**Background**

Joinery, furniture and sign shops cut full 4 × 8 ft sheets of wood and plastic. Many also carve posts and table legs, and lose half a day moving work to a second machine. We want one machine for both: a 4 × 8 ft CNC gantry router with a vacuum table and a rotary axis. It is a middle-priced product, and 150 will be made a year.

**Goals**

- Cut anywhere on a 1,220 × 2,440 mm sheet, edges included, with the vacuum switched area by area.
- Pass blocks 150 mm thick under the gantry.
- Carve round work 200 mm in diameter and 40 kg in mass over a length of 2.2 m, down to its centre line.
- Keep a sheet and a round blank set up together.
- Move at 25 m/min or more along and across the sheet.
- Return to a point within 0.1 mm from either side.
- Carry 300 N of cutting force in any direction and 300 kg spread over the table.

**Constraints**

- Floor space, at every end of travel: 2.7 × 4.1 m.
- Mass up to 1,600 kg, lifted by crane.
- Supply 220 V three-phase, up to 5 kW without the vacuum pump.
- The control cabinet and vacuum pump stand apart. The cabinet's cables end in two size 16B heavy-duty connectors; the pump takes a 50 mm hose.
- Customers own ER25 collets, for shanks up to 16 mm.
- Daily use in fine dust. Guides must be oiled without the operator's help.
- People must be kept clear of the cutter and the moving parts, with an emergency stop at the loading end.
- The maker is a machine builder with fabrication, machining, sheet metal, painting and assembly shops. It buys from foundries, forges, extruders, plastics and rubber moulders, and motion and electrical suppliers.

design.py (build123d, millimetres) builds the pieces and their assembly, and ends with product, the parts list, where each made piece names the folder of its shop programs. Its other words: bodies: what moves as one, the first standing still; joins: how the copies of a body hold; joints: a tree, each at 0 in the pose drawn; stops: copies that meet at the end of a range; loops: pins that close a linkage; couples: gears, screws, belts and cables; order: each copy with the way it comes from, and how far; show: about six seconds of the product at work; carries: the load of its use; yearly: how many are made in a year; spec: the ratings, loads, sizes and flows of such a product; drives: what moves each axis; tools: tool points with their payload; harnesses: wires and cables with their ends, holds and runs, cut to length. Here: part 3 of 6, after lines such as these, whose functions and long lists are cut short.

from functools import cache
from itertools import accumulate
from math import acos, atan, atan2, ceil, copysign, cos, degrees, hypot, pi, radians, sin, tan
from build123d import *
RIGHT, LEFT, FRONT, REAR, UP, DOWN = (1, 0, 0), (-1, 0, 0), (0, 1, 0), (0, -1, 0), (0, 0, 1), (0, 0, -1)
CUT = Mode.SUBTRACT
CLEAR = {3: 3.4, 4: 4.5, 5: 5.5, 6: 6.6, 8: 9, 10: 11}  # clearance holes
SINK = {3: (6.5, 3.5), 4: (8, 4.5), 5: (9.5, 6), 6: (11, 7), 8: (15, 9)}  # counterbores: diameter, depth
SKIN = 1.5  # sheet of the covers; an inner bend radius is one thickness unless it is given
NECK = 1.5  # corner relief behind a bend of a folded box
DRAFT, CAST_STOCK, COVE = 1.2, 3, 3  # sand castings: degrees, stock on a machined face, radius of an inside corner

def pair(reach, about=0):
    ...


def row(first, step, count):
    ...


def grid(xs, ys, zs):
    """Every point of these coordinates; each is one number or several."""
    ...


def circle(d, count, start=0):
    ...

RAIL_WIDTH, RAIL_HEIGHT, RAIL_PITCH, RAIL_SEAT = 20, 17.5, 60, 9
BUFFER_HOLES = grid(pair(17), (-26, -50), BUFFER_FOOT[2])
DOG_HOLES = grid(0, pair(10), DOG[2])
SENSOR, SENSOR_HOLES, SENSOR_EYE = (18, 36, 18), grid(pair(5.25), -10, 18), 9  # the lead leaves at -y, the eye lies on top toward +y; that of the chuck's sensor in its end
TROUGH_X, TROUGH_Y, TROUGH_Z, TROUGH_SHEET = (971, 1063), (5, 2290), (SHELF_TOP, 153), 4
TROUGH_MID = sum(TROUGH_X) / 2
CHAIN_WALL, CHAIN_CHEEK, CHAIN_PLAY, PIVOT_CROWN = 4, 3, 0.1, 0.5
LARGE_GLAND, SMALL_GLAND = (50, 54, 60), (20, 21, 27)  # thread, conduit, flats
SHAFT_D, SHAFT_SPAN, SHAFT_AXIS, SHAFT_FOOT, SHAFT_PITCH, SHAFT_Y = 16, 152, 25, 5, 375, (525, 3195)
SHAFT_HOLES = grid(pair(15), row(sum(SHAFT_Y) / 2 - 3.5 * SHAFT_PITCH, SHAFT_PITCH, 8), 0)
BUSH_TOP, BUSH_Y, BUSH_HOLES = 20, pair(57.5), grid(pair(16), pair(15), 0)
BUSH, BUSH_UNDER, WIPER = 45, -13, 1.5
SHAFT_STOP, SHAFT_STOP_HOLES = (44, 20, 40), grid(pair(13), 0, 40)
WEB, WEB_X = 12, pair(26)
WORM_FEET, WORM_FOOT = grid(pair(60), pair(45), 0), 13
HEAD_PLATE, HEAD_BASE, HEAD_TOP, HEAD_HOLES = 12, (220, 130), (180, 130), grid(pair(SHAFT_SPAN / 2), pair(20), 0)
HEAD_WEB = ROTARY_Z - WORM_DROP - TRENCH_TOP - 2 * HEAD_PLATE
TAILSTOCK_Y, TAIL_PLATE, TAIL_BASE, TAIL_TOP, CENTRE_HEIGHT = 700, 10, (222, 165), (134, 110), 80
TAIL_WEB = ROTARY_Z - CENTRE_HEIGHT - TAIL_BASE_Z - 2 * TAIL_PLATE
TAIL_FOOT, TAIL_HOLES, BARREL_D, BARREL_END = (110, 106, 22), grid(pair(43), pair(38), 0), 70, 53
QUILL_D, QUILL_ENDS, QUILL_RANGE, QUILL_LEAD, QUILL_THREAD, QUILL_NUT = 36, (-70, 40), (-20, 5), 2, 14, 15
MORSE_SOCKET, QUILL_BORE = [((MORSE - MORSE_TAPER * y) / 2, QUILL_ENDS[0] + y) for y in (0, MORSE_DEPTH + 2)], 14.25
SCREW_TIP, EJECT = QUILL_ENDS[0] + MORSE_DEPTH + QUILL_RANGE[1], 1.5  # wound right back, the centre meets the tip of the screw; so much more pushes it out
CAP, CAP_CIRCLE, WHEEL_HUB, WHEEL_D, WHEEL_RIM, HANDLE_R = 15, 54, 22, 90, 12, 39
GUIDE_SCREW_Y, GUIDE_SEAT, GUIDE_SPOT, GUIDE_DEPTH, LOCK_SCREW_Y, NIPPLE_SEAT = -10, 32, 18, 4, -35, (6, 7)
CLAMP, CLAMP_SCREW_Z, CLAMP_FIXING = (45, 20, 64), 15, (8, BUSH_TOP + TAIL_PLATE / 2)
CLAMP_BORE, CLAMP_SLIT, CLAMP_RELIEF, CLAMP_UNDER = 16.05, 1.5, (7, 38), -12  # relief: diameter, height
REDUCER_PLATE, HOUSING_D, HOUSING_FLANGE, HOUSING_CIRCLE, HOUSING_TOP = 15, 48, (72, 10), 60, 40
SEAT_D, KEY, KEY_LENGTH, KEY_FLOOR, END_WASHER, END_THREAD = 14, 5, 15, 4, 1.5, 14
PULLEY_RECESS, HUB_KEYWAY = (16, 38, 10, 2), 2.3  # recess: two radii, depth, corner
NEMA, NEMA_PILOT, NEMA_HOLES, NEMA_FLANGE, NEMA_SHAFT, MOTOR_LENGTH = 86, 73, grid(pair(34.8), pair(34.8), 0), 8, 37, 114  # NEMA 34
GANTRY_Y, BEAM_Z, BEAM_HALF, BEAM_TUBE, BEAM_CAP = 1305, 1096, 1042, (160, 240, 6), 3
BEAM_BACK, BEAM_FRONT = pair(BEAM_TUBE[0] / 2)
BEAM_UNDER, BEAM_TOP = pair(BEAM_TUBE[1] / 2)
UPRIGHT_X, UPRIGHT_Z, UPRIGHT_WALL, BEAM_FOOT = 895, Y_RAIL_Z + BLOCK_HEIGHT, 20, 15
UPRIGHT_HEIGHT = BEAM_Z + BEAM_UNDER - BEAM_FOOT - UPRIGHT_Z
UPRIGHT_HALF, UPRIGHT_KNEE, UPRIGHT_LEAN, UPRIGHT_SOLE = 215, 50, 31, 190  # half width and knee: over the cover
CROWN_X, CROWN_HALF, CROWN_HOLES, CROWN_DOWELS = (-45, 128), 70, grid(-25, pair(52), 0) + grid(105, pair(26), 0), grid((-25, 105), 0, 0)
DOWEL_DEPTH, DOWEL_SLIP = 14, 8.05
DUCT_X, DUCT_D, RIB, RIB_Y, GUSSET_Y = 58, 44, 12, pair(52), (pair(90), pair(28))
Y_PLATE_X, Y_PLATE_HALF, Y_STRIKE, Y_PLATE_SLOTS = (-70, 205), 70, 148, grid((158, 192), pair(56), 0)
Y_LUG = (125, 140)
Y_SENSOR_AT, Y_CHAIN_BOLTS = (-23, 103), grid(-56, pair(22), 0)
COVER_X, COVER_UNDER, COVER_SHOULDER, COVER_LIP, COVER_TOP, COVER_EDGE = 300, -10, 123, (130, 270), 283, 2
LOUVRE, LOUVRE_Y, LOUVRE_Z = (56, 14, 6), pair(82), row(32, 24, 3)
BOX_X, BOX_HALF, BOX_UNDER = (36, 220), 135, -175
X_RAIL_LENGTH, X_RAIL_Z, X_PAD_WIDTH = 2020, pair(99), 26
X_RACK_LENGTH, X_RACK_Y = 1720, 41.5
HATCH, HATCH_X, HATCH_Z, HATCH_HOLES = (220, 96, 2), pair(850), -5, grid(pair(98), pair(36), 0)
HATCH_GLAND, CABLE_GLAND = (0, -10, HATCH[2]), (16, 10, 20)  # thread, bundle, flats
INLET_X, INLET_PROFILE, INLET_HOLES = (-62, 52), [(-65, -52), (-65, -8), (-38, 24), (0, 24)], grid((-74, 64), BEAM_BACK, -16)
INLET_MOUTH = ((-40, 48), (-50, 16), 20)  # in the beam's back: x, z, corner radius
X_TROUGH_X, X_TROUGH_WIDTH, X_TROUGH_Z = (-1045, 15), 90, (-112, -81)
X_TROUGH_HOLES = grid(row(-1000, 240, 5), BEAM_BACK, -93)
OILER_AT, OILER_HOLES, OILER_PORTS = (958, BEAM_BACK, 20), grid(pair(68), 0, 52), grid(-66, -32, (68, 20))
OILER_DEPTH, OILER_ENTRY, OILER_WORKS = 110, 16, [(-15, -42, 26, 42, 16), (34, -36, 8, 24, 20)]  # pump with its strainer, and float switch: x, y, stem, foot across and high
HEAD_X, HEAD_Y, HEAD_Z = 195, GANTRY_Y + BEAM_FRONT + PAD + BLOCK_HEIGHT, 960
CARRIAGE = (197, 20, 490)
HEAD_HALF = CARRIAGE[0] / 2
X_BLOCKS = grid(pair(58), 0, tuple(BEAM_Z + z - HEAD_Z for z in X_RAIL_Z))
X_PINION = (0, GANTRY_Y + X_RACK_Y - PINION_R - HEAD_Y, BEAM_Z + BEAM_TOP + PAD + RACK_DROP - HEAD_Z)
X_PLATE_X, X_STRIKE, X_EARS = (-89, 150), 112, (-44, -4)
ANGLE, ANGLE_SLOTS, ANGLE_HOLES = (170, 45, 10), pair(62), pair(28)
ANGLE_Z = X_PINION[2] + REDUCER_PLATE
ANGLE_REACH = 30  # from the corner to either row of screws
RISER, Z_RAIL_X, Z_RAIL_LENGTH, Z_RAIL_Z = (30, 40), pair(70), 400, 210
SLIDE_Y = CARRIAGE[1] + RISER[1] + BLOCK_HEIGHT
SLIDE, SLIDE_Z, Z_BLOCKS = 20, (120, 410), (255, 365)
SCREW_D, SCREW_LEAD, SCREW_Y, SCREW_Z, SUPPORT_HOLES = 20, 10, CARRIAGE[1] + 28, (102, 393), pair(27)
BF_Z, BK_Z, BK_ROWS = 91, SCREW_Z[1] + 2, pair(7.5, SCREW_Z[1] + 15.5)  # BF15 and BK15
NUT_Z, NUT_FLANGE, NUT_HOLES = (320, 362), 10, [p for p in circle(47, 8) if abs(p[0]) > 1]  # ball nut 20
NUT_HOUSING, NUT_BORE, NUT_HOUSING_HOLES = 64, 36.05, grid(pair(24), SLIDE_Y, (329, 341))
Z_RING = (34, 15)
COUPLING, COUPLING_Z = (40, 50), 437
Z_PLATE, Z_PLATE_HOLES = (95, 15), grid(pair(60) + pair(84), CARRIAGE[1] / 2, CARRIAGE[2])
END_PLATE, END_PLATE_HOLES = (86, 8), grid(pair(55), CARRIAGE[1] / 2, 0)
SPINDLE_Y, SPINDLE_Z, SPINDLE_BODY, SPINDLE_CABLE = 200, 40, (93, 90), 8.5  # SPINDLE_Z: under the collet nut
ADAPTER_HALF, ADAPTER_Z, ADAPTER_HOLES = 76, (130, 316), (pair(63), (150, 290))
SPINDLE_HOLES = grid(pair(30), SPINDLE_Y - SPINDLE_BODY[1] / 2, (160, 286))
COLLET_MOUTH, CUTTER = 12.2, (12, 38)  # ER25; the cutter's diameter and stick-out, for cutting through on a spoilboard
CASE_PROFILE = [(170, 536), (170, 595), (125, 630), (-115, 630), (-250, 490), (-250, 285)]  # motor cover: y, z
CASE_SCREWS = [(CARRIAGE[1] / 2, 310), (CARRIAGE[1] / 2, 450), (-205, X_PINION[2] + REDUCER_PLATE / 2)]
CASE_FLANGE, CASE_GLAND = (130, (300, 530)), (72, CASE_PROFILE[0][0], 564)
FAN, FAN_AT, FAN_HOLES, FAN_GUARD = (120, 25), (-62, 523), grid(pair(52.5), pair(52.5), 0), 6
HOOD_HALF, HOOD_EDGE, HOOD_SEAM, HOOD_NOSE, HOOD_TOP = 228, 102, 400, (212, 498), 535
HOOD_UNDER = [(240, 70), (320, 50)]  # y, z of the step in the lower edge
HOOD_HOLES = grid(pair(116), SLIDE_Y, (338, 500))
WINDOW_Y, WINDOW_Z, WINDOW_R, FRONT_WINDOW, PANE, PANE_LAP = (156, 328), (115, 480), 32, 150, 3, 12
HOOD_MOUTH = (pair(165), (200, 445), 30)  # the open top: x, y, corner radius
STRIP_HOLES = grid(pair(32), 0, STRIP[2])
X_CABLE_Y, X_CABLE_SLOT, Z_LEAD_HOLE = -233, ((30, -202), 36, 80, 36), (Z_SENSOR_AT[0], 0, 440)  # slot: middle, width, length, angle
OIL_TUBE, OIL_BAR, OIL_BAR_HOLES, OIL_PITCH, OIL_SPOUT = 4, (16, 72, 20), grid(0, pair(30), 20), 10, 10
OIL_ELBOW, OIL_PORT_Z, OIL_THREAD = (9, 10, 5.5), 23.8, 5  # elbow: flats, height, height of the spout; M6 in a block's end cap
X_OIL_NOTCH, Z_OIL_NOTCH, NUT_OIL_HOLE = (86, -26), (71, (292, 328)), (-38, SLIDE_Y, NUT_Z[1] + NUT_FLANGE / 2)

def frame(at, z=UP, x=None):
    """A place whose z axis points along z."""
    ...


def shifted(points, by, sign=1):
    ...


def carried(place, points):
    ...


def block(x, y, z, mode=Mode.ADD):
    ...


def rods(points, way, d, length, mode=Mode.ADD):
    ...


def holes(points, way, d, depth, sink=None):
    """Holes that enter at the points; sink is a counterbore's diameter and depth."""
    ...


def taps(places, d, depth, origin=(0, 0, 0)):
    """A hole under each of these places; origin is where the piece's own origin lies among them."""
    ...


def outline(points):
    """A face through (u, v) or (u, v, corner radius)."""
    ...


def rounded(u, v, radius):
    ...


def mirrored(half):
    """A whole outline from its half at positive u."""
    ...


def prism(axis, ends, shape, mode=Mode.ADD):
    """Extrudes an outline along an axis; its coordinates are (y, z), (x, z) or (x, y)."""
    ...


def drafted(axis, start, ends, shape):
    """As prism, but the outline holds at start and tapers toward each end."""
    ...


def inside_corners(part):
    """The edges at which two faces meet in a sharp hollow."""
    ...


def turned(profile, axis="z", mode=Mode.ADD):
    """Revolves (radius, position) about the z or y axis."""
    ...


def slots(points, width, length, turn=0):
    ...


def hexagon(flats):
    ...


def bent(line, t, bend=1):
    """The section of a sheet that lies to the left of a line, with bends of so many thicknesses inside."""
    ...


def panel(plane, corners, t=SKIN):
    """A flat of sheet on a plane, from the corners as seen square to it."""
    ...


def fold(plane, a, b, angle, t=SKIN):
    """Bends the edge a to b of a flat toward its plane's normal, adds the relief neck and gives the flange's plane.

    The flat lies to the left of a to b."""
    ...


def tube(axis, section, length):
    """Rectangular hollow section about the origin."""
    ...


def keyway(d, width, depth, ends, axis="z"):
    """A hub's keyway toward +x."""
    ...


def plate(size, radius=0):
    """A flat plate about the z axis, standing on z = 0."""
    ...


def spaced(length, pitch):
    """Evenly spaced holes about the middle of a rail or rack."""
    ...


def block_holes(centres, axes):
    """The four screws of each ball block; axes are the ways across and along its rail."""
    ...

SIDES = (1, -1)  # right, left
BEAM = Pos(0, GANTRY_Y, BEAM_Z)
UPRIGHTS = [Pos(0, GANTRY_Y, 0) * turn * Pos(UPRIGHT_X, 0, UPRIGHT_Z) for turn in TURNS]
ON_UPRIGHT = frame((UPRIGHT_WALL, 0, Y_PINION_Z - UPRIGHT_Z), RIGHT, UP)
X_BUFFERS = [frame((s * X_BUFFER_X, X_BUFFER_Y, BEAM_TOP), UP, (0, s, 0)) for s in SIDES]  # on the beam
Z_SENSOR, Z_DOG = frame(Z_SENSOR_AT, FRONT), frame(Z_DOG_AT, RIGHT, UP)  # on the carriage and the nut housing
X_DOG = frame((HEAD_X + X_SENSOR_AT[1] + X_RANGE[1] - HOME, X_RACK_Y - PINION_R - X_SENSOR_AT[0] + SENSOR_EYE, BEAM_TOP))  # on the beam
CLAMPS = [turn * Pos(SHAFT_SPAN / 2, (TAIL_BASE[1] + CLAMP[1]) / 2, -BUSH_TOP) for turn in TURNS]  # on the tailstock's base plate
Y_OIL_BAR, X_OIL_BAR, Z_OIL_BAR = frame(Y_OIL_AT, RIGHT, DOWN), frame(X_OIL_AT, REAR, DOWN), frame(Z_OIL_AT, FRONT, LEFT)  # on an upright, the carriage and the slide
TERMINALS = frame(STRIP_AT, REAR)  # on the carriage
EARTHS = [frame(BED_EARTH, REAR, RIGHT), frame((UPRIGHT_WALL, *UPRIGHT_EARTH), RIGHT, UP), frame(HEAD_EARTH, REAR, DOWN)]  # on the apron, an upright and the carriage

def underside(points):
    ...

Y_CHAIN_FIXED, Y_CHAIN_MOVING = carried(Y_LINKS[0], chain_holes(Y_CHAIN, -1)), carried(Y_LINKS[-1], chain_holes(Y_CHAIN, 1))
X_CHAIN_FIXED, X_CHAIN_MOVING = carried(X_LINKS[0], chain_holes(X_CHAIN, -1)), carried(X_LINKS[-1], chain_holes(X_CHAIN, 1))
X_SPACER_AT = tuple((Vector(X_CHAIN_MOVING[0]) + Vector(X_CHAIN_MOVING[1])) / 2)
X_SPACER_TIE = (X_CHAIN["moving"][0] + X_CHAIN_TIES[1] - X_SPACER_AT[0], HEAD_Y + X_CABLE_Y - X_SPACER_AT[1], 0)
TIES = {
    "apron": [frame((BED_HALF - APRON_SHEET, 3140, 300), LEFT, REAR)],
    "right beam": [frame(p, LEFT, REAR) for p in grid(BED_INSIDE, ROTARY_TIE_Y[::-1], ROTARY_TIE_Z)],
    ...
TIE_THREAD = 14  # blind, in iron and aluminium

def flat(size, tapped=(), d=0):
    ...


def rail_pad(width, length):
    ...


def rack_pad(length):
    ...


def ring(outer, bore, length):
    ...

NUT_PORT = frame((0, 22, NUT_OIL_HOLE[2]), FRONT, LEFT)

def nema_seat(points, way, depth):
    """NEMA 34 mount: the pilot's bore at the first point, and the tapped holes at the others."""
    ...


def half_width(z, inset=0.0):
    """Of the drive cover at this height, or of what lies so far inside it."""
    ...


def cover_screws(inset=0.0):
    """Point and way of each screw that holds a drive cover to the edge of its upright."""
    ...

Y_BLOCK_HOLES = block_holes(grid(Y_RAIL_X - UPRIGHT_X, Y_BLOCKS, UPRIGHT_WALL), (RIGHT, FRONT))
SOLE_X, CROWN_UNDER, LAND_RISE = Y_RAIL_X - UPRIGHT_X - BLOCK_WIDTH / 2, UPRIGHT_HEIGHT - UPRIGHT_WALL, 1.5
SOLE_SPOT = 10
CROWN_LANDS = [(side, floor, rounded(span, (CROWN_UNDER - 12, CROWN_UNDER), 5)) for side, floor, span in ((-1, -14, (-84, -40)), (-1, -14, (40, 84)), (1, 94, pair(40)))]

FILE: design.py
# The mesh screw's lug is milled flat on top and forked
LUG_CUTS = [(UPRIGHT_WALL, rounded(pair(26), (Y_LUG[1], Y_LUG[1] + 14), 5)), (UPRIGHT_WALL + 4, rounded(pair(CLEAR[6] / 2), (Y_LUG[0] - 8, Y_LUG[1] + 8), 3))]


def upright_casting():
    """Grey iron, parted through its web: a sole on the blocks, a crown under the beam, ribs and gussets between."""
    wall, top, stock = UPRIGHT_WALL, UPRIGHT_HEIGHT, CAST_STOCK
    knee, under = UPRIGHT_KNEE - SKIN * tan(radians(UPRIGHT_LEAN / 2)), CROWN_UNDER - stock - LAND_RISE
    high, low = top + stock + 2, -stock - 1
    gussets = [(y, -1, [(0, wall), (-32, wall), (0, wall + 47)]) for y in GUSSET_Y[0]] + [(y, -1, [(0, CROWN_UNDER), (-38, CROWN_UNDER), (0, under - 40)]) for y in GUSSET_Y[1]]
    ribs = [(y, 1, [(wall, CROWN_UNDER), (CROWN_X[1] - 12, CROWN_UNDER), (wall, Y_LUG[0])]) for y in RIB_Y]
    with BuildPart() as part:
        drafted("x", wall / 2, (0, wall), mirrored([(half_width(z, SKIN), z) for z in (low, knee, high)]))
        drafted("x", wall / 2, [SOLE_X], mirrored([(UPRIGHT_SOLE, low), (UPRIGHT_SOLE, wall + stock)]))
        drafted("x", wall / 2, CROWN_X, mirrored([(CROWN_HALF, under), (CROWN_HALF, high)]))
        fillet(inside_corners(part.part), COVE + 2)
        drafted("x", wall / 2, [wall + 18], rounded(pair(15), (Y_LUG[0], Y_LUG[1] + stock), 3))
        for y, side, shape in gussets + ribs:
            with BuildPart():
                drafted("x", wall / 2, [CROWN_X[side > 0]], [(y + v, z) for v, z in mirrored([(RIB / 2 + 1, 0), (RIB / 2 + 1, top)])])
                prism("y", pair(RIB, y), shape, Mode.INTERSECT)
        fillet(inside_corners(part.part), COVE)
    return part.part


def make_upright():
    wall, top = UPRIGHT_WALL, UPRIGHT_HEIGHT
    with BuildPart() as part:
        add(upright_casting())
        for z in ((0, -wall), (top, top + wall)):
            block(pair(CROWN_X[1] + 1), pair(UPRIGHT_HALF), z, CUT)
        for side, floor, shape in CROWN_LANDS:
            prism("x", (floor, CROWN_X[side > 0] + side), shape, CUT)
        for floor, shape in LUG_CUTS:
            prism("x", (floor, 2 * wall), shape, CUT)
        holes(shifted(Y_BLOCK_HOLES, (0, 0, CAST_STOCK)), DOWN, CLEAR[5], wall + CAST_STOCK, (SOLE_SPOT, CAST_STOCK))
        holes(shifted(CROWN_HOLES, (0, 0, top)), DOWN, CLEAR[10], wall)
        holes(shifted(CROWN_DOWELS, (0, 0, top)), DOWN, 8, DOWEL_DEPTH)
        holes([(DUCT_X, 0, top)], DOWN, DUCT_D, wall + 2 * CAST_STOCK)
        holes(carried(ON_UPRIGHT, Y_PLATE_SLOTS), LEFT, 8, wall)
        holes(carried(Y_OIL_BAR, underside(OIL_BAR_HOLES)), LEFT, 4, TIE_THREAD)
        taps(TIES["upright"] + TIES["sole"], 4, TIE_THREAD)
        taps(EARTHS[1:2], 6, TIE_THREAD)
        for point, way in cover_screws(SKIN):
            holes([point], way, 5, TIE_THREAD)
    return part.part


COVER_SLOPE = atan2(COVER_X - COVER_LIP[0], COVER_LIP[1] - COVER_SHOULDER)


def make_drive_cover():
    """Floor, louvred face, roof and lip in one blank; the cheeks are welded in."""
    t, x, back, slope = SKIN, COVER_X, 2 * SKIN, COVER_SLOPE
    heights = (COVER_UNDER + back, UPRIGHT_KNEE, COVER_SHOULDER - back * tan(slope / 2))
    corners = [Vector(x, -half_width(z), z) for z in heights] + [Vector(x, half_width(z), z) for z in heights[::-1]]
    face, setback = Plane((x, 0, 0), x_dir=REAR, z_dir=LEFT), t * tan(slope / 2)
    with BuildPart() as part:
        panel(face, corners)
        roof = fold(face, corners[2], corners[3], degrees(slope))
        start, end = roof.from_local_coords((0, NECK)), Vector(COVER_LIP[0] + setback * sin(slope), 0, COVER_LIP[1] - setback * cos(slope))
        w0, w1, w2 = (half_width(z) for z in (heights[2], end.Z, COVER_TOP))
        panel(roof, [(start.X, -w0, start.Z), (start.X, w0, start.Z), (end.X, w1, end.Z), (end.X, -w1, end.Z)])
        lip = fold(roof, (end.X, -w1, end.Z), (end.X, w1, end.Z), -degrees(slope))
        panel(lip, [(COVER_LIP[0], v, h) for v, h in mirrored([(w1, lip.from_local_coords((0, NECK)).Z), (w2, COVER_TOP)])])
        w, inner = UPRIGHT_HALF, BOX_HALF - t
        panel(fold(face, corners[5], corners[0], 90), [(u, v, COVER_UNDER) for v, u in mirrored([(w, x - back - NECK), (w, BOX_X[0]), (inner, BOX_X[0]), (inner, BOX_X[1] - t)])])
        length, width, h = LOUVRE
        for y, z in ((y, z) for y in LOUVRE_Y for z in LOUVRE_Z):  # hoods open downward
            for drop, mode in ((0, Mode.ADD), (t, CUT)):
                loft([Plane.YZ.offset(x - drop) * outline([(y + v, z + u) for v, u in mirrored([(length / 2, -width / 2), (length / 2, width / 2)])]),
                      Plane.YZ.offset(x - drop + h) * outline([(y + v, z + u) for v, u in mirrored([(length / 2 - h, -width / 2), (length / 2 - h, 0.1 - width / 2)])])], ruled=True, mode=mode)
    return part.part


def cover_cheek(side):
    """Bent once, at the knee."""
    t, x, lip, low = SKIN, COVER_X - SKIN, COVER_LIP[0] - SKIN, COVER_UNDER + SKIN
    knee = UPRIGHT_KNEE - 2 * t * tan(radians(UPRIGHT_LEAN / 2))
    under_roof = lambda u: COVER_SHOULDER + (COVER_X - u) / tan(COVER_SLOPE) - (t + 0.3) / sin(COVER_SLOPE)
    outside = lambda points: [(u, side * half_width(z), z) for u, z in points]
    wall = Plane((0, side * UPRIGHT_HALF, 0), x_dir=RIGHT, z_dir=(0, -side, 0))
    with BuildPart() as part:
        panel(wall, outside([(COVER_EDGE, low), (x - t, low), (x, low + t), (x, knee), (COVER_EDGE, knee)]))
        leaning = fold(wall, *outside([(x, knee), (COVER_EDGE, knee)])[::side], UPRIGHT_LEAN)
        start = leaning.from_local_coords((0, NECK)).Z
        panel(leaning, outside([(x, start), (x, under_roof(x)), (lip, under_roof(lip)), (lip, COVER_TOP), (COVER_EDGE, COVER_TOP), (COVER_EDGE, start)]))
        for point, way in cover_screws():
            if point.Y * side > 0:
                holes([point], way, CLEAR[5], t)
    return part.part


def make_cover_right_cheek():
    return cover_cheek(1)


def make_cover_left_cheek():
    return cover_cheek(-1)


def make_pulley_box():
    """Hangs under the drive cover, round the large pulley."""
    t, (inner, x), back = SKIN, BOX_X, 2 * SKIN
    w, low, top, root = BOX_HALF - back, BOX_UNDER + back, COVER_UNDER, BOX_X[1] - 2 * SKIN - NECK
    face = Plane((x, 0, 0), x_dir=REAR, z_dir=LEFT)
    with BuildPart() as part:
        panel(face, [(x, v, z) for v, z in mirrored([(w, low), (w, top)])])
        for s, ends in ((-1, (low + 0.3, top)), (1, (top, low + 0.3))):
            side = fold(face, *[(x, s * w, z) for z in ends], 90)
            panel(side, [(u, s * BOX_HALF, z) for u, z in ((root, BOX_UNDER), (root, top), (inner, top), (inner, BOX_UNDER))])
        floor = fold(face, (x, w - 0.3, low), (x, 0.3 - w, low), 90)
        panel(floor, [(u, v, BOX_UNDER) for v, u in mirrored([(BOX_HALF - t - 0.2, root), (BOX_HALF - t - 0.2, inner)])])
        prism("z", (BOX_UNDER, BOX_UNDER + t), rounded((inner - 20, TROUGH_MID - UPRIGHT_X + 25), pair(55), 15), CUT)  # open, so that it slides over the cables
    return part.part


def make_y_chain_bracket():
    """About the right upright."""
    t, at = CHAIN_WALL, UPRIGHTS[0].inverse()
    moving, bolts = carried(at, Y_CHAIN_MOVING), carried(ON_UPRIGHT, Y_CHAIN_BOLTS)
    z, x = moving[0][2], UPRIGHT_WALL - t
    with BuildPart() as part:
        prism("y", pair(38), bent([(x, bolts[0][2] + 12), (x, z), (x + 30, z)], t))
        prism("z", (z, z + t), [(x + 30, 38), (x + 30, -38), (x + 50, -38), (x + 50, moving[0][1] - 18, 6), (TROUGH_X[1] - UPRIGHT_X, moving[0][1] - 18, 6),
                                (TROUGH_X[1] - UPRIGHT_X, -50, 6), (x + 66, -50, 6), (x + 66, 38, 6)])
        holes(bolts, LEFT, CLEAR[6], t)
        holes(moving, UP, 4, t)
        taps(TIES["bracket"], 4, t)
    return part.part


BEAM_WINDOWS = [rounded(pair(84, x), pair(34, HATCH_Z), 12) for x in HATCH_X] + [rounded(*INLET_MOUTH)]


def make_gantry_beam():
    """It is lifted by two slings round the tube, just inside its feet."""
    wall = BEAM_TUBE[2]
    hatches = [(x + u, BEAM_BACK, HATCH_Z + v) for x in HATCH_X for u, v, _ in HATCH_HOLES]
    with BuildPart() as part:
        tube("x", BEAM_TUBE, 2 * (BEAM_HALF - BEAM_CAP))
        for shape in BEAM_WINDOWS:
            prism("y", (BEAM_BACK, BEAM_BACK + wall), shape, CUT)
        holes(grid(pair(UPRIGHT_X + DUCT_X), 0, BEAM_UNDER), UP, DUCT_D, wall)
        holes(hatches + INLET_HOLES + X_TROUGH_HOLES + shifted(OILER_HOLES, OILER_AT), FRONT, 5, wall)
        holes([p for place in X_BUFFERS for p in carried(place, underside(BUFFER_HOLES))], DOWN, 5, wall)
        holes(carried(X_DOG, underside(DOG_HOLES)), DOWN, 4, wall)
    return part.part


def make_beam_cap():
    with BuildPart() as part:
        prism("x", (0, BEAM_CAP), rounded((BEAM_BACK, BEAM_FRONT), (BEAM_UNDER, BEAM_TOP), 1.6 * BEAM_TUBE[2]))
    return part.part


def make_beam_foot():
    with BuildPart() as part:
        prism("z", (0, BEAM_FOOT), rounded(CROWN_X, pair(CROWN_HALF), 6))
        holes(CROWN_HOLES, UP, 10, BEAM_FOOT)
        holes(CROWN_DOWELS, UP, DOWEL_SLIP, BEAM_FOOT)
        holes([(DUCT_X, 0, 0)], UP, DUCT_D, BEAM_FOOT)
    return part.part


def make_dowel():
    with BuildPart() as part:
        turned([(0, 0), (3.2, 0), (4, 0.8), (4, 23.2), (3.2, 24), (0, 24)])
    return part.part


def make_x_rail_pad():
    return rail_pad(X_PAD_WIDTH, X_RAIL_LENGTH)


def make_x_rack_pad():
    return rack_pad(X_RACK_LENGTH)


def hatch(gland):
    with BuildPart() as part:
        plate(HATCH, 5)
        holes(HATCH_HOLES, UP, CLEAR[5], HATCH[2])
        if gland:
            holes([HATCH_GLAND], DOWN, CABLE_GLAND[0] + 0.5, HATCH[2])
    return part.part


def make_left_hatch():
    return hatch(False)


def make_right_hatch():
    return hatch(True)


def make_inlet_roof():
    """The hood under which the chain's cables enter the beam; y = 0 on the beam's back."""
    with BuildPart() as part:
        prism("x", (INLET_X[0] + SKIN, INLET_X[1] - SKIN), bent(INLET_PROFILE[::-1], SKIN))
    return part.part


def inlet_cheek(side):
    x, hole = INLET_X[side > 0], INLET_HOLES[side > 0]
    low, top, back = INLET_PROFILE[0][1], INLET_PROFILE[-1][1], -2 * SKIN
    lug = [(x - side * SKIN, -12), (x - side * SKIN, 0), (hole[0] + side * 9, 0)]
    with BuildPart() as part:
        prism("x", (x, x - side * SKIN), INLET_PROFILE[:-1] + [(back, top), (back, low)])
        prism("z", (low, top), bent(lug[::-side], SKIN))
        holes([(hole[0], 0, hole[2])], REAR, CLEAR[5], SKIN)
    return part.part


def make_inlet_right_cheek():
    return inlet_cheek(1)


def make_inlet_left_cheek():
    return inlet_cheek(-1)


def make_x_trough():
    y0, y1, (z0, z1) = BEAM_BACK - X_TROUGH_WIDTH, BEAM_BACK, X_TROUGH_Z
    with BuildPart() as part:
        prism("x", X_TROUGH_X, bent([(y0, z1), (y0, z0), (y1, z0), (y1, z1)], TROUGH_SHEET))
        holes(X_TROUGH_HOLES, REAR, CLEAR[5], TROUGH_SHEET)
        holes(carried(BEAM.inverse(), X_CHAIN_FIXED), DOWN, 4, TROUGH_SHEET)
        taps(TIES["x trough"], 4, TROUGH_SHEET)
    return part.part


def make_x_chain_spacer():
    height = HEAD_Z + X_PINION[2] - X_SPACER_AT[2]
    with BuildPart() as part:
        prism("z", (0, height), rounded((-15, X_SPACER_TIE[0] + 8), pair(15), 3))
        holes([X_SPACER_TIE], UP, 4, height)
        holes(shifted(X_CHAIN_MOVING, X_SPACER_AT, -1), UP, CLEAR[4], height)
    return part.part


def make_oiler_head():
    """Pump and timer on the tank's lid; y = 0 on the beam, z = 0 under the lid."""
    with BuildPart() as part:
        prism("z", (0, 8), rounded(pair(68), (-88, -6), 8))
        prism("z", (8, 84), rounded((-60, 60), (-52, -6), 3))
        prism("z", (8, 84), rounded((-60, 14), (-80, -40), 3))
        block(pair(76), (-6, 0), (44, 80))
        for x, y, stem, d, length in OILER_WORKS:
            rods([(x, y, 0)], DOWN, stem, OILER_DEPTH - 10)
            rods([(x, y, 10 - OILER_DEPTH)], UP, d, length)
        rods([(-38, -30, 84)], UP, 18, 26)  # hand primer
        rods([(44, -52, 48)], REAR, 32, 10)  # gauge
        rods(OILER_PORTS, RIGHT, 13, 6)  # lead and outlet
        holes(OILER_PORTS[:1], RIGHT, 9, OILER_ENTRY)
        holes(OILER_HOLES, REAR, CLEAR[5], 6)
    return part.part


def make_oiler_keypad():
    """The timer's panel, with two displays over four keys."""
    with BuildPart() as part:
        prism("y", (-81.5, -80), rounded((-54, 8), (20, 74), 2))
        with Locations(*grid(pair(14, -23), -81.5, 56)):
            Box(22, 2, 14, mode=CUT)
        rods(grid(row(-44, 14, 4), -81.5, 32), REAR, 8, 0.5)
    return part.part


def make_oiler_tank():
    with BuildPart() as part:
        for wall, mode in ((0, Mode.ADD), (2.5, CUT)):
            loft([Plane.XY.offset(z) * outline(rounded(pair(w - wall), (y + wall, -8 - wall), 12 - wall)) for z, w, y in ((0, 65, -86), (wall - OILER_DEPTH, 58, -79))], ruled=True, mode=mode)
    return part.part


def make_oiler_cap():
    with BuildPart() as part:
        rods([(40, -69, 8)], UP, 32, 16)
    return part.part


# ================================================================ head
X_BLOCK_HOLES = block_holes(X_BLOCKS, (UP, RIGHT))
Z_BLOCK_HOLES = block_holes(grid(Z_RAIL_X, SLIDE_Y, Z_BLOCKS), (RIGHT, UP))
Z_RAIL_HOLES = tuple(Z_RAIL_Z + z for z in spaced(Z_RAIL_LENGTH, RAIL_PITCH))
SUPPORT_SCREWS = grid(SUPPORT_HOLES, CARRIAGE[1], (BF_Z, *BK_ROWS))
ANGLE_SCREWS = grid(ANGLE_HOLES, 0, ANGLE_Z + ANGLE_REACH)
SLIDE_FACE, SPINDLE_BACK = SLIDE_Y + SLIDE, SPINDLE_Y - SPINDLE_BODY[1] / 2


def make_carriage():
    t = CARRIAGE[1]
    with BuildPart() as part:
        block(pair(HEAD_HALF), (0, t), (0, CARRIAGE[2]))
        holes(shifted(X_BLOCK_HOLES, (0, t, 0)), REAR, CLEAR[5], t, SINK[5])
        holes(grid(Z_RAIL_X, t, Z_RAIL_HOLES), REAR, 5, t)
        holes(SUPPORT_SCREWS, REAR, 6, t)
        holes(ANGLE_SCREWS, FRONT, 8, t)
        holes(carried(Z_SENSOR, underside(SENSOR_HOLES)), REAR, 3, 10)
        holes(Z_PLATE_HOLES, DOWN, 6, 20)
        holes(END_PLATE_HOLES, UP, 6, 18)
        holes(carried(X_OIL_BAR, underside(OIL_BAR_HOLES)) + carried(TERMINALS, underside(STRIP_HOLES)), FRONT, 4, TIE_THREAD)
        holes([Z_LEAD_HOLE], FRONT, 20, t)
        taps(TIES["carriage"], 4, TIE_THREAD)
        taps(EARTHS[2:], 6, TIE_THREAD)
        for s in SIDES:
            holes([(s * HEAD_HALF, y, z) for y, z in CASE_SCREWS[:2]], (-s, 0, 0), 5, 12)
    return part.part


def make_reducer_angle():
    """Its slots set the mesh of the X pinion."""
    length, leg, t = ANGLE
    with BuildPart() as part:
        prism("x", pair(length / 2), [(0, 0), (0, leg), (-t, leg), (-t, t, 4), (-leg, t), (-leg, 0)])
        prism("z", (0, t), slots(grid(ANGLE_SLOTS, -ANGLE_REACH, 0), CLEAR[8], CLEAR[8] + 4, 90), CUT)
        holes(grid(ANGLE_HOLES, 0, ANGLE_REACH), REAR, CLEAR[8], t)
    return part.part


def make_rail_riser():
    with BuildPart() as part:
        plate((RISER[0], Z_RAIL_LENGTH, RISER[1]))
        holes(grid(0, spaced(Z_RAIL_LENGTH, RAIL_PITCH), 0), UP, CLEAR[5], RISER[1])
    return part.part


def make_z_motor_plate():
    depth, t = Z_PLATE
    with BuildPart() as part:
        prism("z", (0, t), mirrored([(HEAD_HALF, 0), (HEAD_HALF, 30), (55, depth, 6)]))
        nema_seat(shifted([(0, 0, 0)] + NEMA_HOLES, (0, SCREW_Y, 0)), UP, t)
        holes(underside(Z_PLATE_HOLES), UP, CLEAR[6], t)
        taps(TIES["z plate"], 4, t, (0, 0, CARRIAGE[2]))
    return part.part


def make_z_end_plate():
    """Closes the lower end of the Z ways."""
    depth, t = END_PLATE
    with BuildPart() as part:
        prism("z", (-t, 0), mirrored([(HEAD_HALF, 0), (HEAD_HALF, depth, 15)]))
        holes(END_PLATE_HOLES, DOWN, CLEAR[6], t)
    return part.part


def make_z_slide():
    with BuildPart() as part:
        block(pair(HEAD_HALF), (SLIDE_Y, SLIDE_FACE), SLIDE_Z)
        holes(shifted(Z_BLOCK_HOLES, (0, SLIDE, 0)), REAR, CLEAR[5], SLIDE, SINK[5])
        holes(shifted(NUT_HOUSING_HOLES, (0, SLIDE, 0)), REAR, CLEAR[5], SLIDE, SINK[5])
        holes(grid(ADAPTER_HOLES[0], SLIDE_FACE, ADAPTER_HOLES[1]), REAR, 8, SLIDE)
        holes(carried(Z_OIL_BAR, underside(OIL_BAR_HOLES)), REAR, 4, TIE_THREAD)
        taps(TIES["slide"], 4, TIE_THREAD)
        holes([NUT_OIL_HOLE], FRONT, 10, SLIDE)
        for s in SIDES:
            prism("y", (SLIDE_Y, SLIDE_FACE), rounded((s * Z_OIL_NOTCH[0], s * CARRIAGE[0]), Z_OIL_NOTCH[1], 7), CUT)
    return part.part


def make_spindle_plate():
    depth = SPINDLE_BACK - SLIDE_FACE
    with BuildPart() as part:
        block(pair(ADAPTER_HALF), (SLIDE_FACE, SPINDLE_BACK), ADAPTER_Z)
        holes(shifted(SPINDLE_HOLES, (0, -depth, 0)), FRONT, CLEAR[8], depth, SINK[8])
        holes(grid(ADAPTER_HOLES[0], SPINDLE_BACK, ADAPTER_HOLES[1]), REAR, CLEAR[8], depth, SINK[8])
    return part.part


def make_nut_housing():
    """About the screw's axis."""
    front = SLIDE_Y - SCREW_Y
    with BuildPart() as part:
        block(pair(NUT_HOUSING / 2), (-24, front), NUT_Z)
        holes([(0, 0, NUT_Z[1])], DOWN, NUT_BORE, NUT_Z[1] - NUT_Z[0])
        holes([(u, v, NUT_Z[1]) for u, v in NUT_HOLES], DOWN, 6, 15)
        holes([(x, front, z) for x, _, z in NUT_HOUSING_HOLES], REAR, 5, 15)
        holes(shifted(carried(Z_DOG, underside(DOG_HOLES)), (0, -SCREW_Y, 0)), LEFT, 4, 10)
    return part.part


def make_ball_nut():
    top = NUT_Z[1] + NUT_FLANGE
    with BuildPart() as part:
        turned([(SCREW_D / 2 + 0.03, NUT_Z[0]), (18, NUT_Z[0]), (18, NUT_Z[1]), (29, NUT_Z[1]), (29, top), (SCREW_D / 2 + 0.03, top)])
        block(pair(30), pair(22), (NUT_Z[0], top), Mode.INTERSECT)
        holes([(u, v, top) for u, v in NUT_HOLES], DOWN, CLEAR[6], NUT_FLANGE)
        taps([NUT_PORT], 6, OIL_THREAD + 1)
    return part.part


def make_ball_screw():
    """Screw end 15 at the top, a plain journal below; the ball track is left smooth"""
    (low, top), r = SCREW_Z, SCREW_D / 2
    with BuildPart() as part:
        turned([(0, low - 18), (7.5, low - 18), (7.5, low), (r, low), (r, top), (7.5, top), (7.5, top + 40), (6, top + 40), (6, top + 60), (0, top + 60)])
    return part.part


def support(z, length, rows):
    foot = CARRIAGE[1] - SCREW_Y
    with BuildPart() as part:
        prism("z", (z, z + length), mirrored([(35, foot), (35, foot + 38), (20, foot + 38), (20, foot + 48)]))
        holes([(0, 0, z)], UP, 15.04, length)
        holes(grid(SUPPORT_HOLES, foot + 38, rows), REAR, CLEAR[6], 38, SINK[6])
    return part.part


def make_fixed_support():
    return support(BK_Z - 2, 29, BK_ROWS)


def make_tail_support():
    return support(BF_Z - 10, 20, BF_Z)


def make_screw_locknut():
    with BuildPart() as part:
        plate((22, 22, 8), 4)
        holes([(0, 0, 0)], UP, 15, 8)
    return part.part


def make_z_stop_ring():
    return ring(Z_RING[0], SCREW_D - 0.6, Z_RING[1])


def make_coupling():
    d, length = COUPLING
    with BuildPart() as part:
        turned([(6, 0), (d / 2, 0), (d / 2, 18), (d / 2 - 2, 18), (d / 2 - 2, length - 20), (d / 2, length - 20), (d / 2, length), (SEAT_D / 2, length), (SEAT_D / 2, 28), (6, 28)])
        keyway(SEAT_D, KEY, HUB_KEYWAY, (28, length))
    return part.part


SPINDLE_NOSE, SPINDLE_BORE = (40, 88), 30.2
SPINDLE_TERMINALS, SPINDLE_GRIP, SPINDLE_GLAND = grid(0, (45, 92, 97), 320)
SPINDLE_TAPS = shifted(SPINDLE_HOLES, (0, SPINDLE_Y, SPINDLE_Z), -1)


def make_spindle_case():
    """Square air-cooled spindle: ribbed body, terminal box and fan cowl; z = 0 under the collet nut."""
    w, d = SPINDLE_BODY[0] / 2, SPINDLE_BODY[1] / 2
    with BuildPart() as part:
        prism("z", (SPINDLE_NOSE[1], 305), rounded(pair(w), pair(d), 5))
        for x in pair(w):
            with Locations(*grid(x, row(-24, 12, 5), 196.5)):
                Box(4, 4, 217, mode=CUT)
        prism("z", (305, 365), rounded(pair(w - 2), pair(d - 2), 14))
        prism("y", (d - 2, d + 28), rounded(pair(32), (290, 350), 5))
        rods([SPINDLE_GLAND], REAR, 22, 24)
        holes([SPINDLE_TERMINALS], FRONT, SPINDLE_CABLE, SPINDLE_GLAND[1] - SPINDLE_TERMINALS[1], (16, 42))
        holes([(0, 0, SPINDLE_NOSE[1])], UP, SPINDLE_BORE, 12)
        holes(SPINDLE_TAPS, FRONT, 8, 17)
    return part.part


def make_spindle_nose():
    """Houses the front bearings."""
    (low, top), bore = SPINDLE_NOSE, SPINDLE_BORE / 2
    with BuildPart() as part:
        turned([(bore, low), (31, low), (34, low + 3), (34, top - 8), (44, top - 8), (44, top), (bore, top)])
    return part.part


def make_spindle_shaft():
    """ER25 nose: 8 degrees a side, M32 x 1.5."""
    m = COLLET_MOUTH
    with BuildPart() as part:
        turned([(12.5, m), (16, m), (16, m + 14), (15, m + 14), (15, 99.9), (0, 99.9), (0, m + 42), (12.5 - 29 * tan(radians(8)), m + 42), (12.5 - 29 * tan(radians(8)), m + 29)])
        for s in SIDES:
            block((s * 13.5, s * 16), pair(16), (m + 16, m + 26), CUT)
    return part.part


def make_collet():
    bore = CUTTER[0] / 2 - 0.01  # as drawn shut by the nut
    front, cone = COLLET_MOUTH - 11.7, lambda z: 12.5 - (z - COLLET_MOUTH) * tan(radians(8))
    with BuildPart() as part:
        turned([(bore, front), (13 - 5 * tan(pi / 6), front), (13, front + 5), (11, front + 5), (11, front + 8.1), (cone(front + 8.1), front + 8.1), (cone(front + 34), front + 34), (bore, front + 34)])
        for start, z in ((0, front + 14), (30, front + 20)):  # slit from either end in turn
            with Locations((0, 0, z)), PolarLocations(9, 6, start):
                Box(10, 0.6, 28, mode=CUT)
    return part.part

def make_collet_nut():
    front = COLLET_MOUTH - 11.7
    with BuildPart() as part:
        turned([(13 - 5.5 * tan(pi / 6), 0), (19, 0), (21, 2), (21, 21), (16, 21), (16, front + 8), (12.2, front + 8), (12.2, front + 5.5), (13, front + 5.5), (13, front + 5)])
        with PolarLocations(21, 6):
            Box(4, 5, 18, mode=CUT)
    return part.part


def make_cutter():
    """Straight two-flute cutter."""
    d, out = CUTTER
    with BuildPart() as part:
        rods([(0, 0, -out)], UP, d, out + 36)
        for s in SIDES:
            block((s * 1.5, s * d), (0, s * d), (-out, -8), CUT)
    return part.part


def make_motor_cover_roof():
    with BuildPart() as part:
        prism("x", pair(HEAD_HALF), bent(CASE_PROFILE, SKIN))
        holes([CASE_GLAND], REAR, SMALL_GLAND[0] + 0.5, SKIN)
    return part.part


def motor_cover_side(side):
    x, low, edge = side * HEAD_HALF, CASE_PROFILE[-1][1], SLIDE_Y - 2 * SKIN
    ears = [X_PINION[1] - u + way for u, way in zip(X_EARS[::-1], pair(6))]
    notch = X_PINION[2] + REDUCER_PLATE + 2
    shape = [CASE_PROFILE[0], *[(*p, 2 * SKIN) for p in CASE_PROFILE[1:-1]], CASE_PROFILE[-1], (ears[0], low), (ears[0], notch, 2), (ears[1], notch, 2), (ears[1], low), (edge, low), (edge, CASE_PROFILE[0][1])]
    with BuildPart() as part:
        prism("x", (x, x + side * SKIN), shape)
        prism("z", CASE_FLANGE[1], bent([(x, edge - 10), (x, SLIDE_Y), (side * CASE_FLANGE[0], SLIDE_Y)][::-side], SKIN))
        holes([p for p in HOOD_HOLES if p[0] * side > 0], REAR, CLEAR[5], SKIN)
        holes([(x, y, z) for y, z in CASE_SCREWS], (side, 0, 0), CLEAR[5], SKIN)
        holes([(x, *FAN_AT)], (side, 0, 0), FAN[0] - 6, SKIN)
        holes([(x, FAN_AT[0] + u, FAN_AT[1] + v) for u, v, _ in FAN_HOLES], (side, 0, 0), CLEAR[4], SKIN)
    return part.part


def make_motor_cover_right():
    return motor_cover_side(1)


def make_motor_cover_left():
    return motor_cover_side(-1)


def make_fan():
    size, depth = FAN
    with BuildPart() as part:
        plate((size, size, depth), 6)
        holes([(0, 0, 0)], UP, size - 5, depth)
        rods([(0, 0, 0)], UP, 42, depth - 2)
        with PolarLocations(39, 4, 45):
            Box(42, 4, 3, align=(Align.CENTER, Align.CENTER, Align.MIN))
        with Locations(*[Rot(0, 0, a) * Pos(37, 0, 13) * Rot(32, 0, 0) for a in row(0, 360 / 7, 7)]):
            Box(36, 22, 1.5)
        holes(FAN_HOLES, UP, 4, depth)
    return part.part


def make_fan_guard():
    size = FAN[0]
    with BuildSketch() as vents:
        for r in range(56, 12, -6):
            Circle(r)
            Circle(r - 4, mode=CUT)
        for turn in row(0, 45, 4):
            Rectangle(size, 2.5, rotation=turn, mode=CUT)
    with BuildPart() as part:
        plate((size + 4, size + 4, FAN_GUARD), 4)
        prism("z", (0, FAN_GUARD), vents.sketch, CUT)
        holes(FAN_HOLES, UP, CLEAR[4], FAN_GUARD)
    return part.part


def hood_side(side):
    x, top = side * HOOD_HALF, HOOD_TOP - SKIN
    (y0, z0), (y1, z1) = HOOD_UNDER
    with BuildPart() as part:
        prism("z", (z1, top), bent([(side * HOOD_EDGE, SLIDE_Y), (x, SLIDE_Y), (x, HOOD_SEAM)][::side], SKIN))
        prism("x", pair(HOOD_HALF), [(SLIDE_Y, z0), (y0, z0), (y1, z1), (SLIDE_Y, z1)], CUT)
        prism("x", (x, x - side * SKIN), rounded(WINDOW_Y, WINDOW_Z, WINDOW_R), CUT)
        holes([p for p in HOOD_HOLES if p[0] * side > 0], FRONT, CLEAR[5], SKIN)
    return part.part


def make_hood_right():
    return hood_side(1)


def make_hood_left():
    return hood_side(-1)


def make_hood_front():
    with BuildPart() as part:
        prism("z", (HOOD_UNDER[1][1], HOOD_TOP - SKIN), bent(mirrored([(HOOD_HALF, HOOD_SEAM + 0.26), HOOD_NOSE]), SKIN))
        prism("y", (HOOD_NOSE[1] - SKIN, HOOD_NOSE[1]), rounded(pair(FRONT_WINDOW), WINDOW_Z, WINDOW_R), CUT)
    return part.part


def make_hood_top():
    half = [(HEAD_HALF, CASE_PROFILE[0][0] - 6, 4), (HEAD_HALF, SLIDE_Y), (HOOD_HALF, SLIDE_Y, 2 * SKIN), (HOOD_HALF, HOOD_SEAM), (*HOOD_NOSE, 2 * SKIN)]
    with BuildPart() as part:
        prism("z", (HOOD_TOP - SKIN, HOOD_TOP), mirrored(half))
        prism("z", (HOOD_TOP - SKIN, HOOD_TOP), rounded(*HOOD_MOUTH), CUT)
    return part.part


def pane(width):
    with BuildPart() as part:
        plate((width + 2 * PANE_LAP, WINDOW_Z[1] - WINDOW_Z[0] + 2 * PANE_LAP, PANE), WINDOW_R)
    return part.part


def make_side_window():
    return pane(WINDOW_Y[1] - WINDOW_Y[0])


def make_front_window():
    return pane(2 * FRONT_WINDOW)


# ================================================================ rotary axis; its pieces lie along y
def make_trench_shaft():
    """16 mm shaft on its aluminium support; y from the bed's rear."""
    with BuildPart() as part:
        prism("y", SHAFT_Y, mirrored([(20, 0), (20, SHAFT_FOOT), (9, SHAFT_FOOT), (4, SHAFT_AXIS - 10), (4, SHAFT_AXIS - 4)]))
        rods([(0, SHAFT_Y[0], SHAFT_AXIS)], FRONT, SHAFT_D, SHAFT_Y[1] - SHAFT_Y[0])
        holes(SHAFT_HOLES, UP, CLEAR[5], SHAFT_FOOT)
    return part.part


def bush_section(ends, inset=0.0):
    """A slice of an open bush, round the shaft and open toward its support."""
    w = BUSH / 2 - inset
    prism("y", ends, mirrored([(5, 0), (5, -6), (11, BUSH_UNDER), (w, BUSH_UNDER), (w, BUSH_TOP - inset)]))
    holes([(0, ends[0], 0)], FRONT, SHAFT_D + 0.06, ends[1] - ends[0])


def make_open_bush():
    """At each end a wiper plate, with the heads of its four screws."""
    with BuildPart() as part:
        bush_section(pair(BUSH / 2 - WIPER))
        bush_section(pair(BUSH / 2), 1)
        holes(shifted(BUSH_HOLES, (0, 0, BUSH_TOP)), DOWN, 5, 12)
        for s in SIDES:
            heads = grid(pair(12), s * BUSH / 2, 10) + grid(pair(17), s * BUSH / 2, -7)
            rods(heads, (0, s, 0), 5.7, 1.6)
            for x, y, z in heads:
                prism("y", (y, y + s * 1.6), [(x + u, z + v) for u, v in hexagon(2)], CUT)
    return part.part


def make_shaft_stop():
    with BuildPart() as part:
        plate(SHAFT_STOP, 2)
        holes(SHAFT_STOP_HOLES, DOWN, CLEAR[5], SHAFT_STOP[2], SINK[5])
    return part.part


CLAMP_OUTLINE = mirrored([(5.5, 0, 5), (5.5, -6), (9, CLAMP_UNDER), (CLAMP[0] / 2, CLAMP_UNDER), (CLAMP[0] / 2, CLAMP_UNDER + CLAMP[2], 2)])


def make_shaft_clamp():
    """Slit from the shaft to a relief hole; the cross screw draws its jaws shut."""
    w, t, _ = CLAMP
    with BuildPart() as part:
        prism("y", pair(t / 2), CLAMP_OUTLINE)
        holes([(0, -t / 2, 0)], FRONT, CLAMP_BORE, t)
        holes([(0, -t / 2, CLAMP_RELIEF[1])], FRONT, CLAMP_RELIEF[0], t)
        block(pair(CLAMP_SLIT / 2), pair(t / 2), (0, CLAMP_RELIEF[1]), CUT)
        holes([(-w / 2, 0, CLAMP_SCREW_Z)], RIGHT, CLEAR[8], w / 2, SINK[8])
        holes([(0, 0, CLAMP_SCREW_Z)], RIGHT, 8, w / 2)
        holes([(CLAMP_FIXING[0], t / 2, CLAMP_FIXING[1])], REAR, CLEAR[5], t, SINK[5])
    return part.part


TAIL_BASE_HOLES = [(x + u, y + v, 0) for x in pair(SHAFT_SPAN / 2) for y in BUSH_Y for u, v, _ in BUSH_HOLES]


def make_tail_base_plate():
    with BuildPart() as part:
        plate((*TAIL_BASE, TAIL_PLATE), 2)
        holes(TAIL_BASE_HOLES, UP, CLEAR[5], TAIL_PLATE)
        for place, way in zip(CLAMPS, (REAR, FRONT)):
            holes(carried(place, [(CLAMP_FIXING[0], -CLAMP[1] / 2, CLAMP_FIXING[1])]), way, 5, 15)
    return part.part


def make_tail_web():
    return flat((WEB, TAIL_TOP[1], TAIL_WEB))


def make_tail_top_plate():
    return flat((*TAIL_TOP, TAIL_PLATE), TAIL_HOLES, 8)


def make_head_base_plate():
    return flat((*HEAD_BASE, HEAD_PLATE), HEAD_HOLES, CLEAR[10])


def make_head_web():
    return flat((WEB, HEAD_TOP[1], HEAD_WEB))


def make_head_top_plate():
    return flat((*HEAD_TOP, HEAD_PLATE), WORM_FEET, 10)


CAP_HOLES = [(u, BARREL_END, v) for u, v in circle(CAP_CIRCLE, 3, 90)]
WHEEL_Y = (BARREL_END + CAP, BARREL_END + CAP + WHEEL_HUB)
WHEEL_SEAT, WHEEL_FLAT, RIM_Y, HANDLE_BOSS = 12, 4.5, WHEEL_Y[1] - 10, 16
HANDLE_AT = (0, RIM_Y + HANDLE_BOSS / 2, -HANDLE_R)


def tailstock_casting():
    """Parted upright through the barrel, with stock on the sole and on both ends."""
    (w, length, t), r, lean = TAIL_FOOT, BARREL_D / 2, tan(radians(DRAFT))
    sole, end, column = -CENTRE_HEIGHT - CAST_STOCK, length / 2 + CAST_STOCK, 25
    half = [(w / 2, sole), (w / 2, t - CENTRE_HEIGHT - 1, 2), (column, t - CENTRE_HEIGHT - 1 + (w / 2 - column) * lean, 7), (column, 0)]
    with BuildSketch(mode=Mode.PRIVATE) as section:
        add(outline([(0, sole - w / 2 * lean), *mirrored(half)]))
        Circle(r)
        fillet([vertex for vertex in section.vertices() if abs(hypot(vertex.X, vertex.Y) - r) < 0.01 and vertex.Y < -1], 8)
    with BuildPart() as part:
        prism("y", pair(length), section.sketch)
        prism("z", pair(w), [(0, -end - w / 2 * lean), (w / 2, -end), (w / 2, end), (0, end + w / 2 * lean), (-w / 2, end), (-w / 2, -end)], Mode.INTERSECT)
    return part.part


def make_tailstock_body():
    w, length, t = TAIL_FOOT
    sole, r = -CENTRE_HEIGHT, BARREL_D / 2
    with BuildPart() as part:
        add(tailstock_casting())
        block(pair(w), pair(BARREL_END), (sole, BARREL_D), Mode.INTERSECT)
        holes([(0, -BARREL_END, 0)], FRONT, QUILL_D, 2 * BARREL_END)
        holes(shifted(TAIL_HOLES, (0, 0, sole + t)), DOWN, CLEAR[8], t, SINK[8])
        holes(CAP_HOLES, REAR, 5, 14)
        holes([(-r, GUIDE_SCREW_Y, 0)], RIGHT, 8, r, (GUIDE_SPOT, r - GUIDE_SEAT))
        holes([(0, LOCK_SCREW_Y, 0)], RIGHT, 8, r)
        holes([(0, 0, r)], DOWN, 2, r, NIPPLE_SEAT)
    return part.part


def make_oil_nipple():
    with BuildPart() as part:
        turned([(0, -6), (2.7, -6), (3.02, -5), (3.02, 0), (1.5, 0), (1.5, -0.5), (0, -0.5)])
    return part.part


def make_quill():
    """Morse taper 2 at the nose, a left-hand nut thread at the tail, and a guide slot that ends its travel."""
    (nose, tail), r = QUILL_ENDS, QUILL_D / 2 - 0.02
    with BuildPart() as part:
        turned([*MORSE_SOCKET[::-1], (r - 1, nose), (r, nose + 1), (r, tail - 1), (r - 1, tail), (QUILL_THREAD / 2, tail), (QUILL_THREAD / 2, QUILL_NUT),
                (QUILL_BORE / 2, QUILL_NUT), (QUILL_BORE / 2, MORSE_SOCKET[1][1])], "y")
        prism("x", (-r, GUIDE_DEPTH - r), slots([(GUIDE_SCREW_Y - (sum(QUILL_RANGE) + EJECT) / 2, 0)], 8.5, QUILL_RANGE[1] + EJECT - QUILL_RANGE[0] + 8.05), CUT)
    return part.part


SCREW_COLLAR, STUD_Y = BARREL_END - 6, (WHEEL_Y[1] - 1, WHEEL_Y[1] + 10)
SCREW_RELIEFS, HANDLE_RELIEF = [(SCREW_COLLAR, -4, 11), (STUD_Y[0], 2, 6.2)], (0, -1.5, 4.6)  # shoulder, width, diameter


def thread_relief(y, width, d):
    turned([(d / 2, y), (d, y), (d, y + width), (d / 2, y + width)], "y", CUT)


def make_quill_screw():
    seat, r = WHEEL_SEAT / 2 - 0.02, QUILL_THREAD / 2
    with BuildPart() as part:
        turned([(0, SCREW_TIP), (r - 1.5, SCREW_TIP), (r, SCREW_TIP + 1.5), (r, SCREW_COLLAR), (12, SCREW_COLLAR), (12, BARREL_END - 0.05), (seat, BARREL_END - 0.05), (seat, STUD_Y[0]),
                (4, STUD_Y[0]), (4, STUD_Y[1] - 0.8), (3.2, STUD_Y[1]), (0, STUD_Y[1])], "y")
        for y, width, d in SCREW_RELIEFS:
            thread_relief(y, width, d)
        block(pair(seat), (WHEEL_Y[0] + 0.05, WHEEL_Y[1]), (WHEEL_FLAT - 0.02, seat), CUT)
    return part.part


def make_tailstock_cap():
    r, end = BARREL_D / 2, BARREL_END + CAP
    with BuildPart() as part:
        turned([(WHEEL_SEAT / 2, BARREL_END), (r, BARREL_END), (r, end - 2), (r - 2, end), (WHEEL_SEAT / 2, end)], "y")
        holes(shifted(CAP_HOLES, (0, CAP, 0)), REAR, CLEAR[5], CAP, SINK[5])
    return part.part


def handwheel_casting():
    """Three spokes; parted through the rim."""
    with BuildPart() as part:
        with Locations(frame((0, RIM_Y, 0), FRONT)):
            Torus((WHEEL_D - WHEEL_RIM) / 2, WHEEL_RIM / 2)
        for way, hub in ((FRONT, WHEEL_Y[1] + 2 - RIM_Y), (REAR, RIM_Y + 2 - WHEEL_Y[0])):
            for z, d, height in ((0, 28, hub), (-HANDLE_R, 14, HANDLE_BOSS / 2)):
                with Locations(frame((0, RIM_Y, z), way)):
                    Cone(d / 2, d / 2 - height * tan(radians(2 * DRAFT)), height, align=(Align.CENTER, Align.CENTER, Align.MIN))
        for turn in row(0, 120, 3):
            with Locations(Pos(0, RIM_Y, 0) * Rot(0, turn + 180, 0) * Pos(0, 0, HANDLE_R / 2)):
                Cone(7, 5, HANDLE_R)
    return part.part


def make_handwheel():
    """A flat in its bore drives the screw."""
    with BuildPart() as part:
        add(handwheel_casting())
        block(pair(WHEEL_D), (WHEEL_Y[0] + 0.05, WHEEL_Y[1]), pair(WHEEL_D), Mode.INTERSECT)
        holes([HANDLE_AT], REAR, 6, HANDLE_BOSS)
        with BuildSketch(mode=Mode.PRIVATE) as bore:
            Circle(WHEEL_SEAT / 2)
            with Locations((0, WHEEL_FLAT + 5)):
                Rectangle(20, 10, mode=CUT)
        prism("y", WHEEL_Y, bore.sketch, CUT)
    return part.part


def make_wheel_handle():
    with BuildPart() as part:
        turned([(0, -10), (2.3, -10), (3, -9.3), (3, 0), (5.5, 0), (5.5, 54), (4.5, 55), (0, 55)], "y")
        thread_relief(*HANDLE_RELIEF)
    return part.part
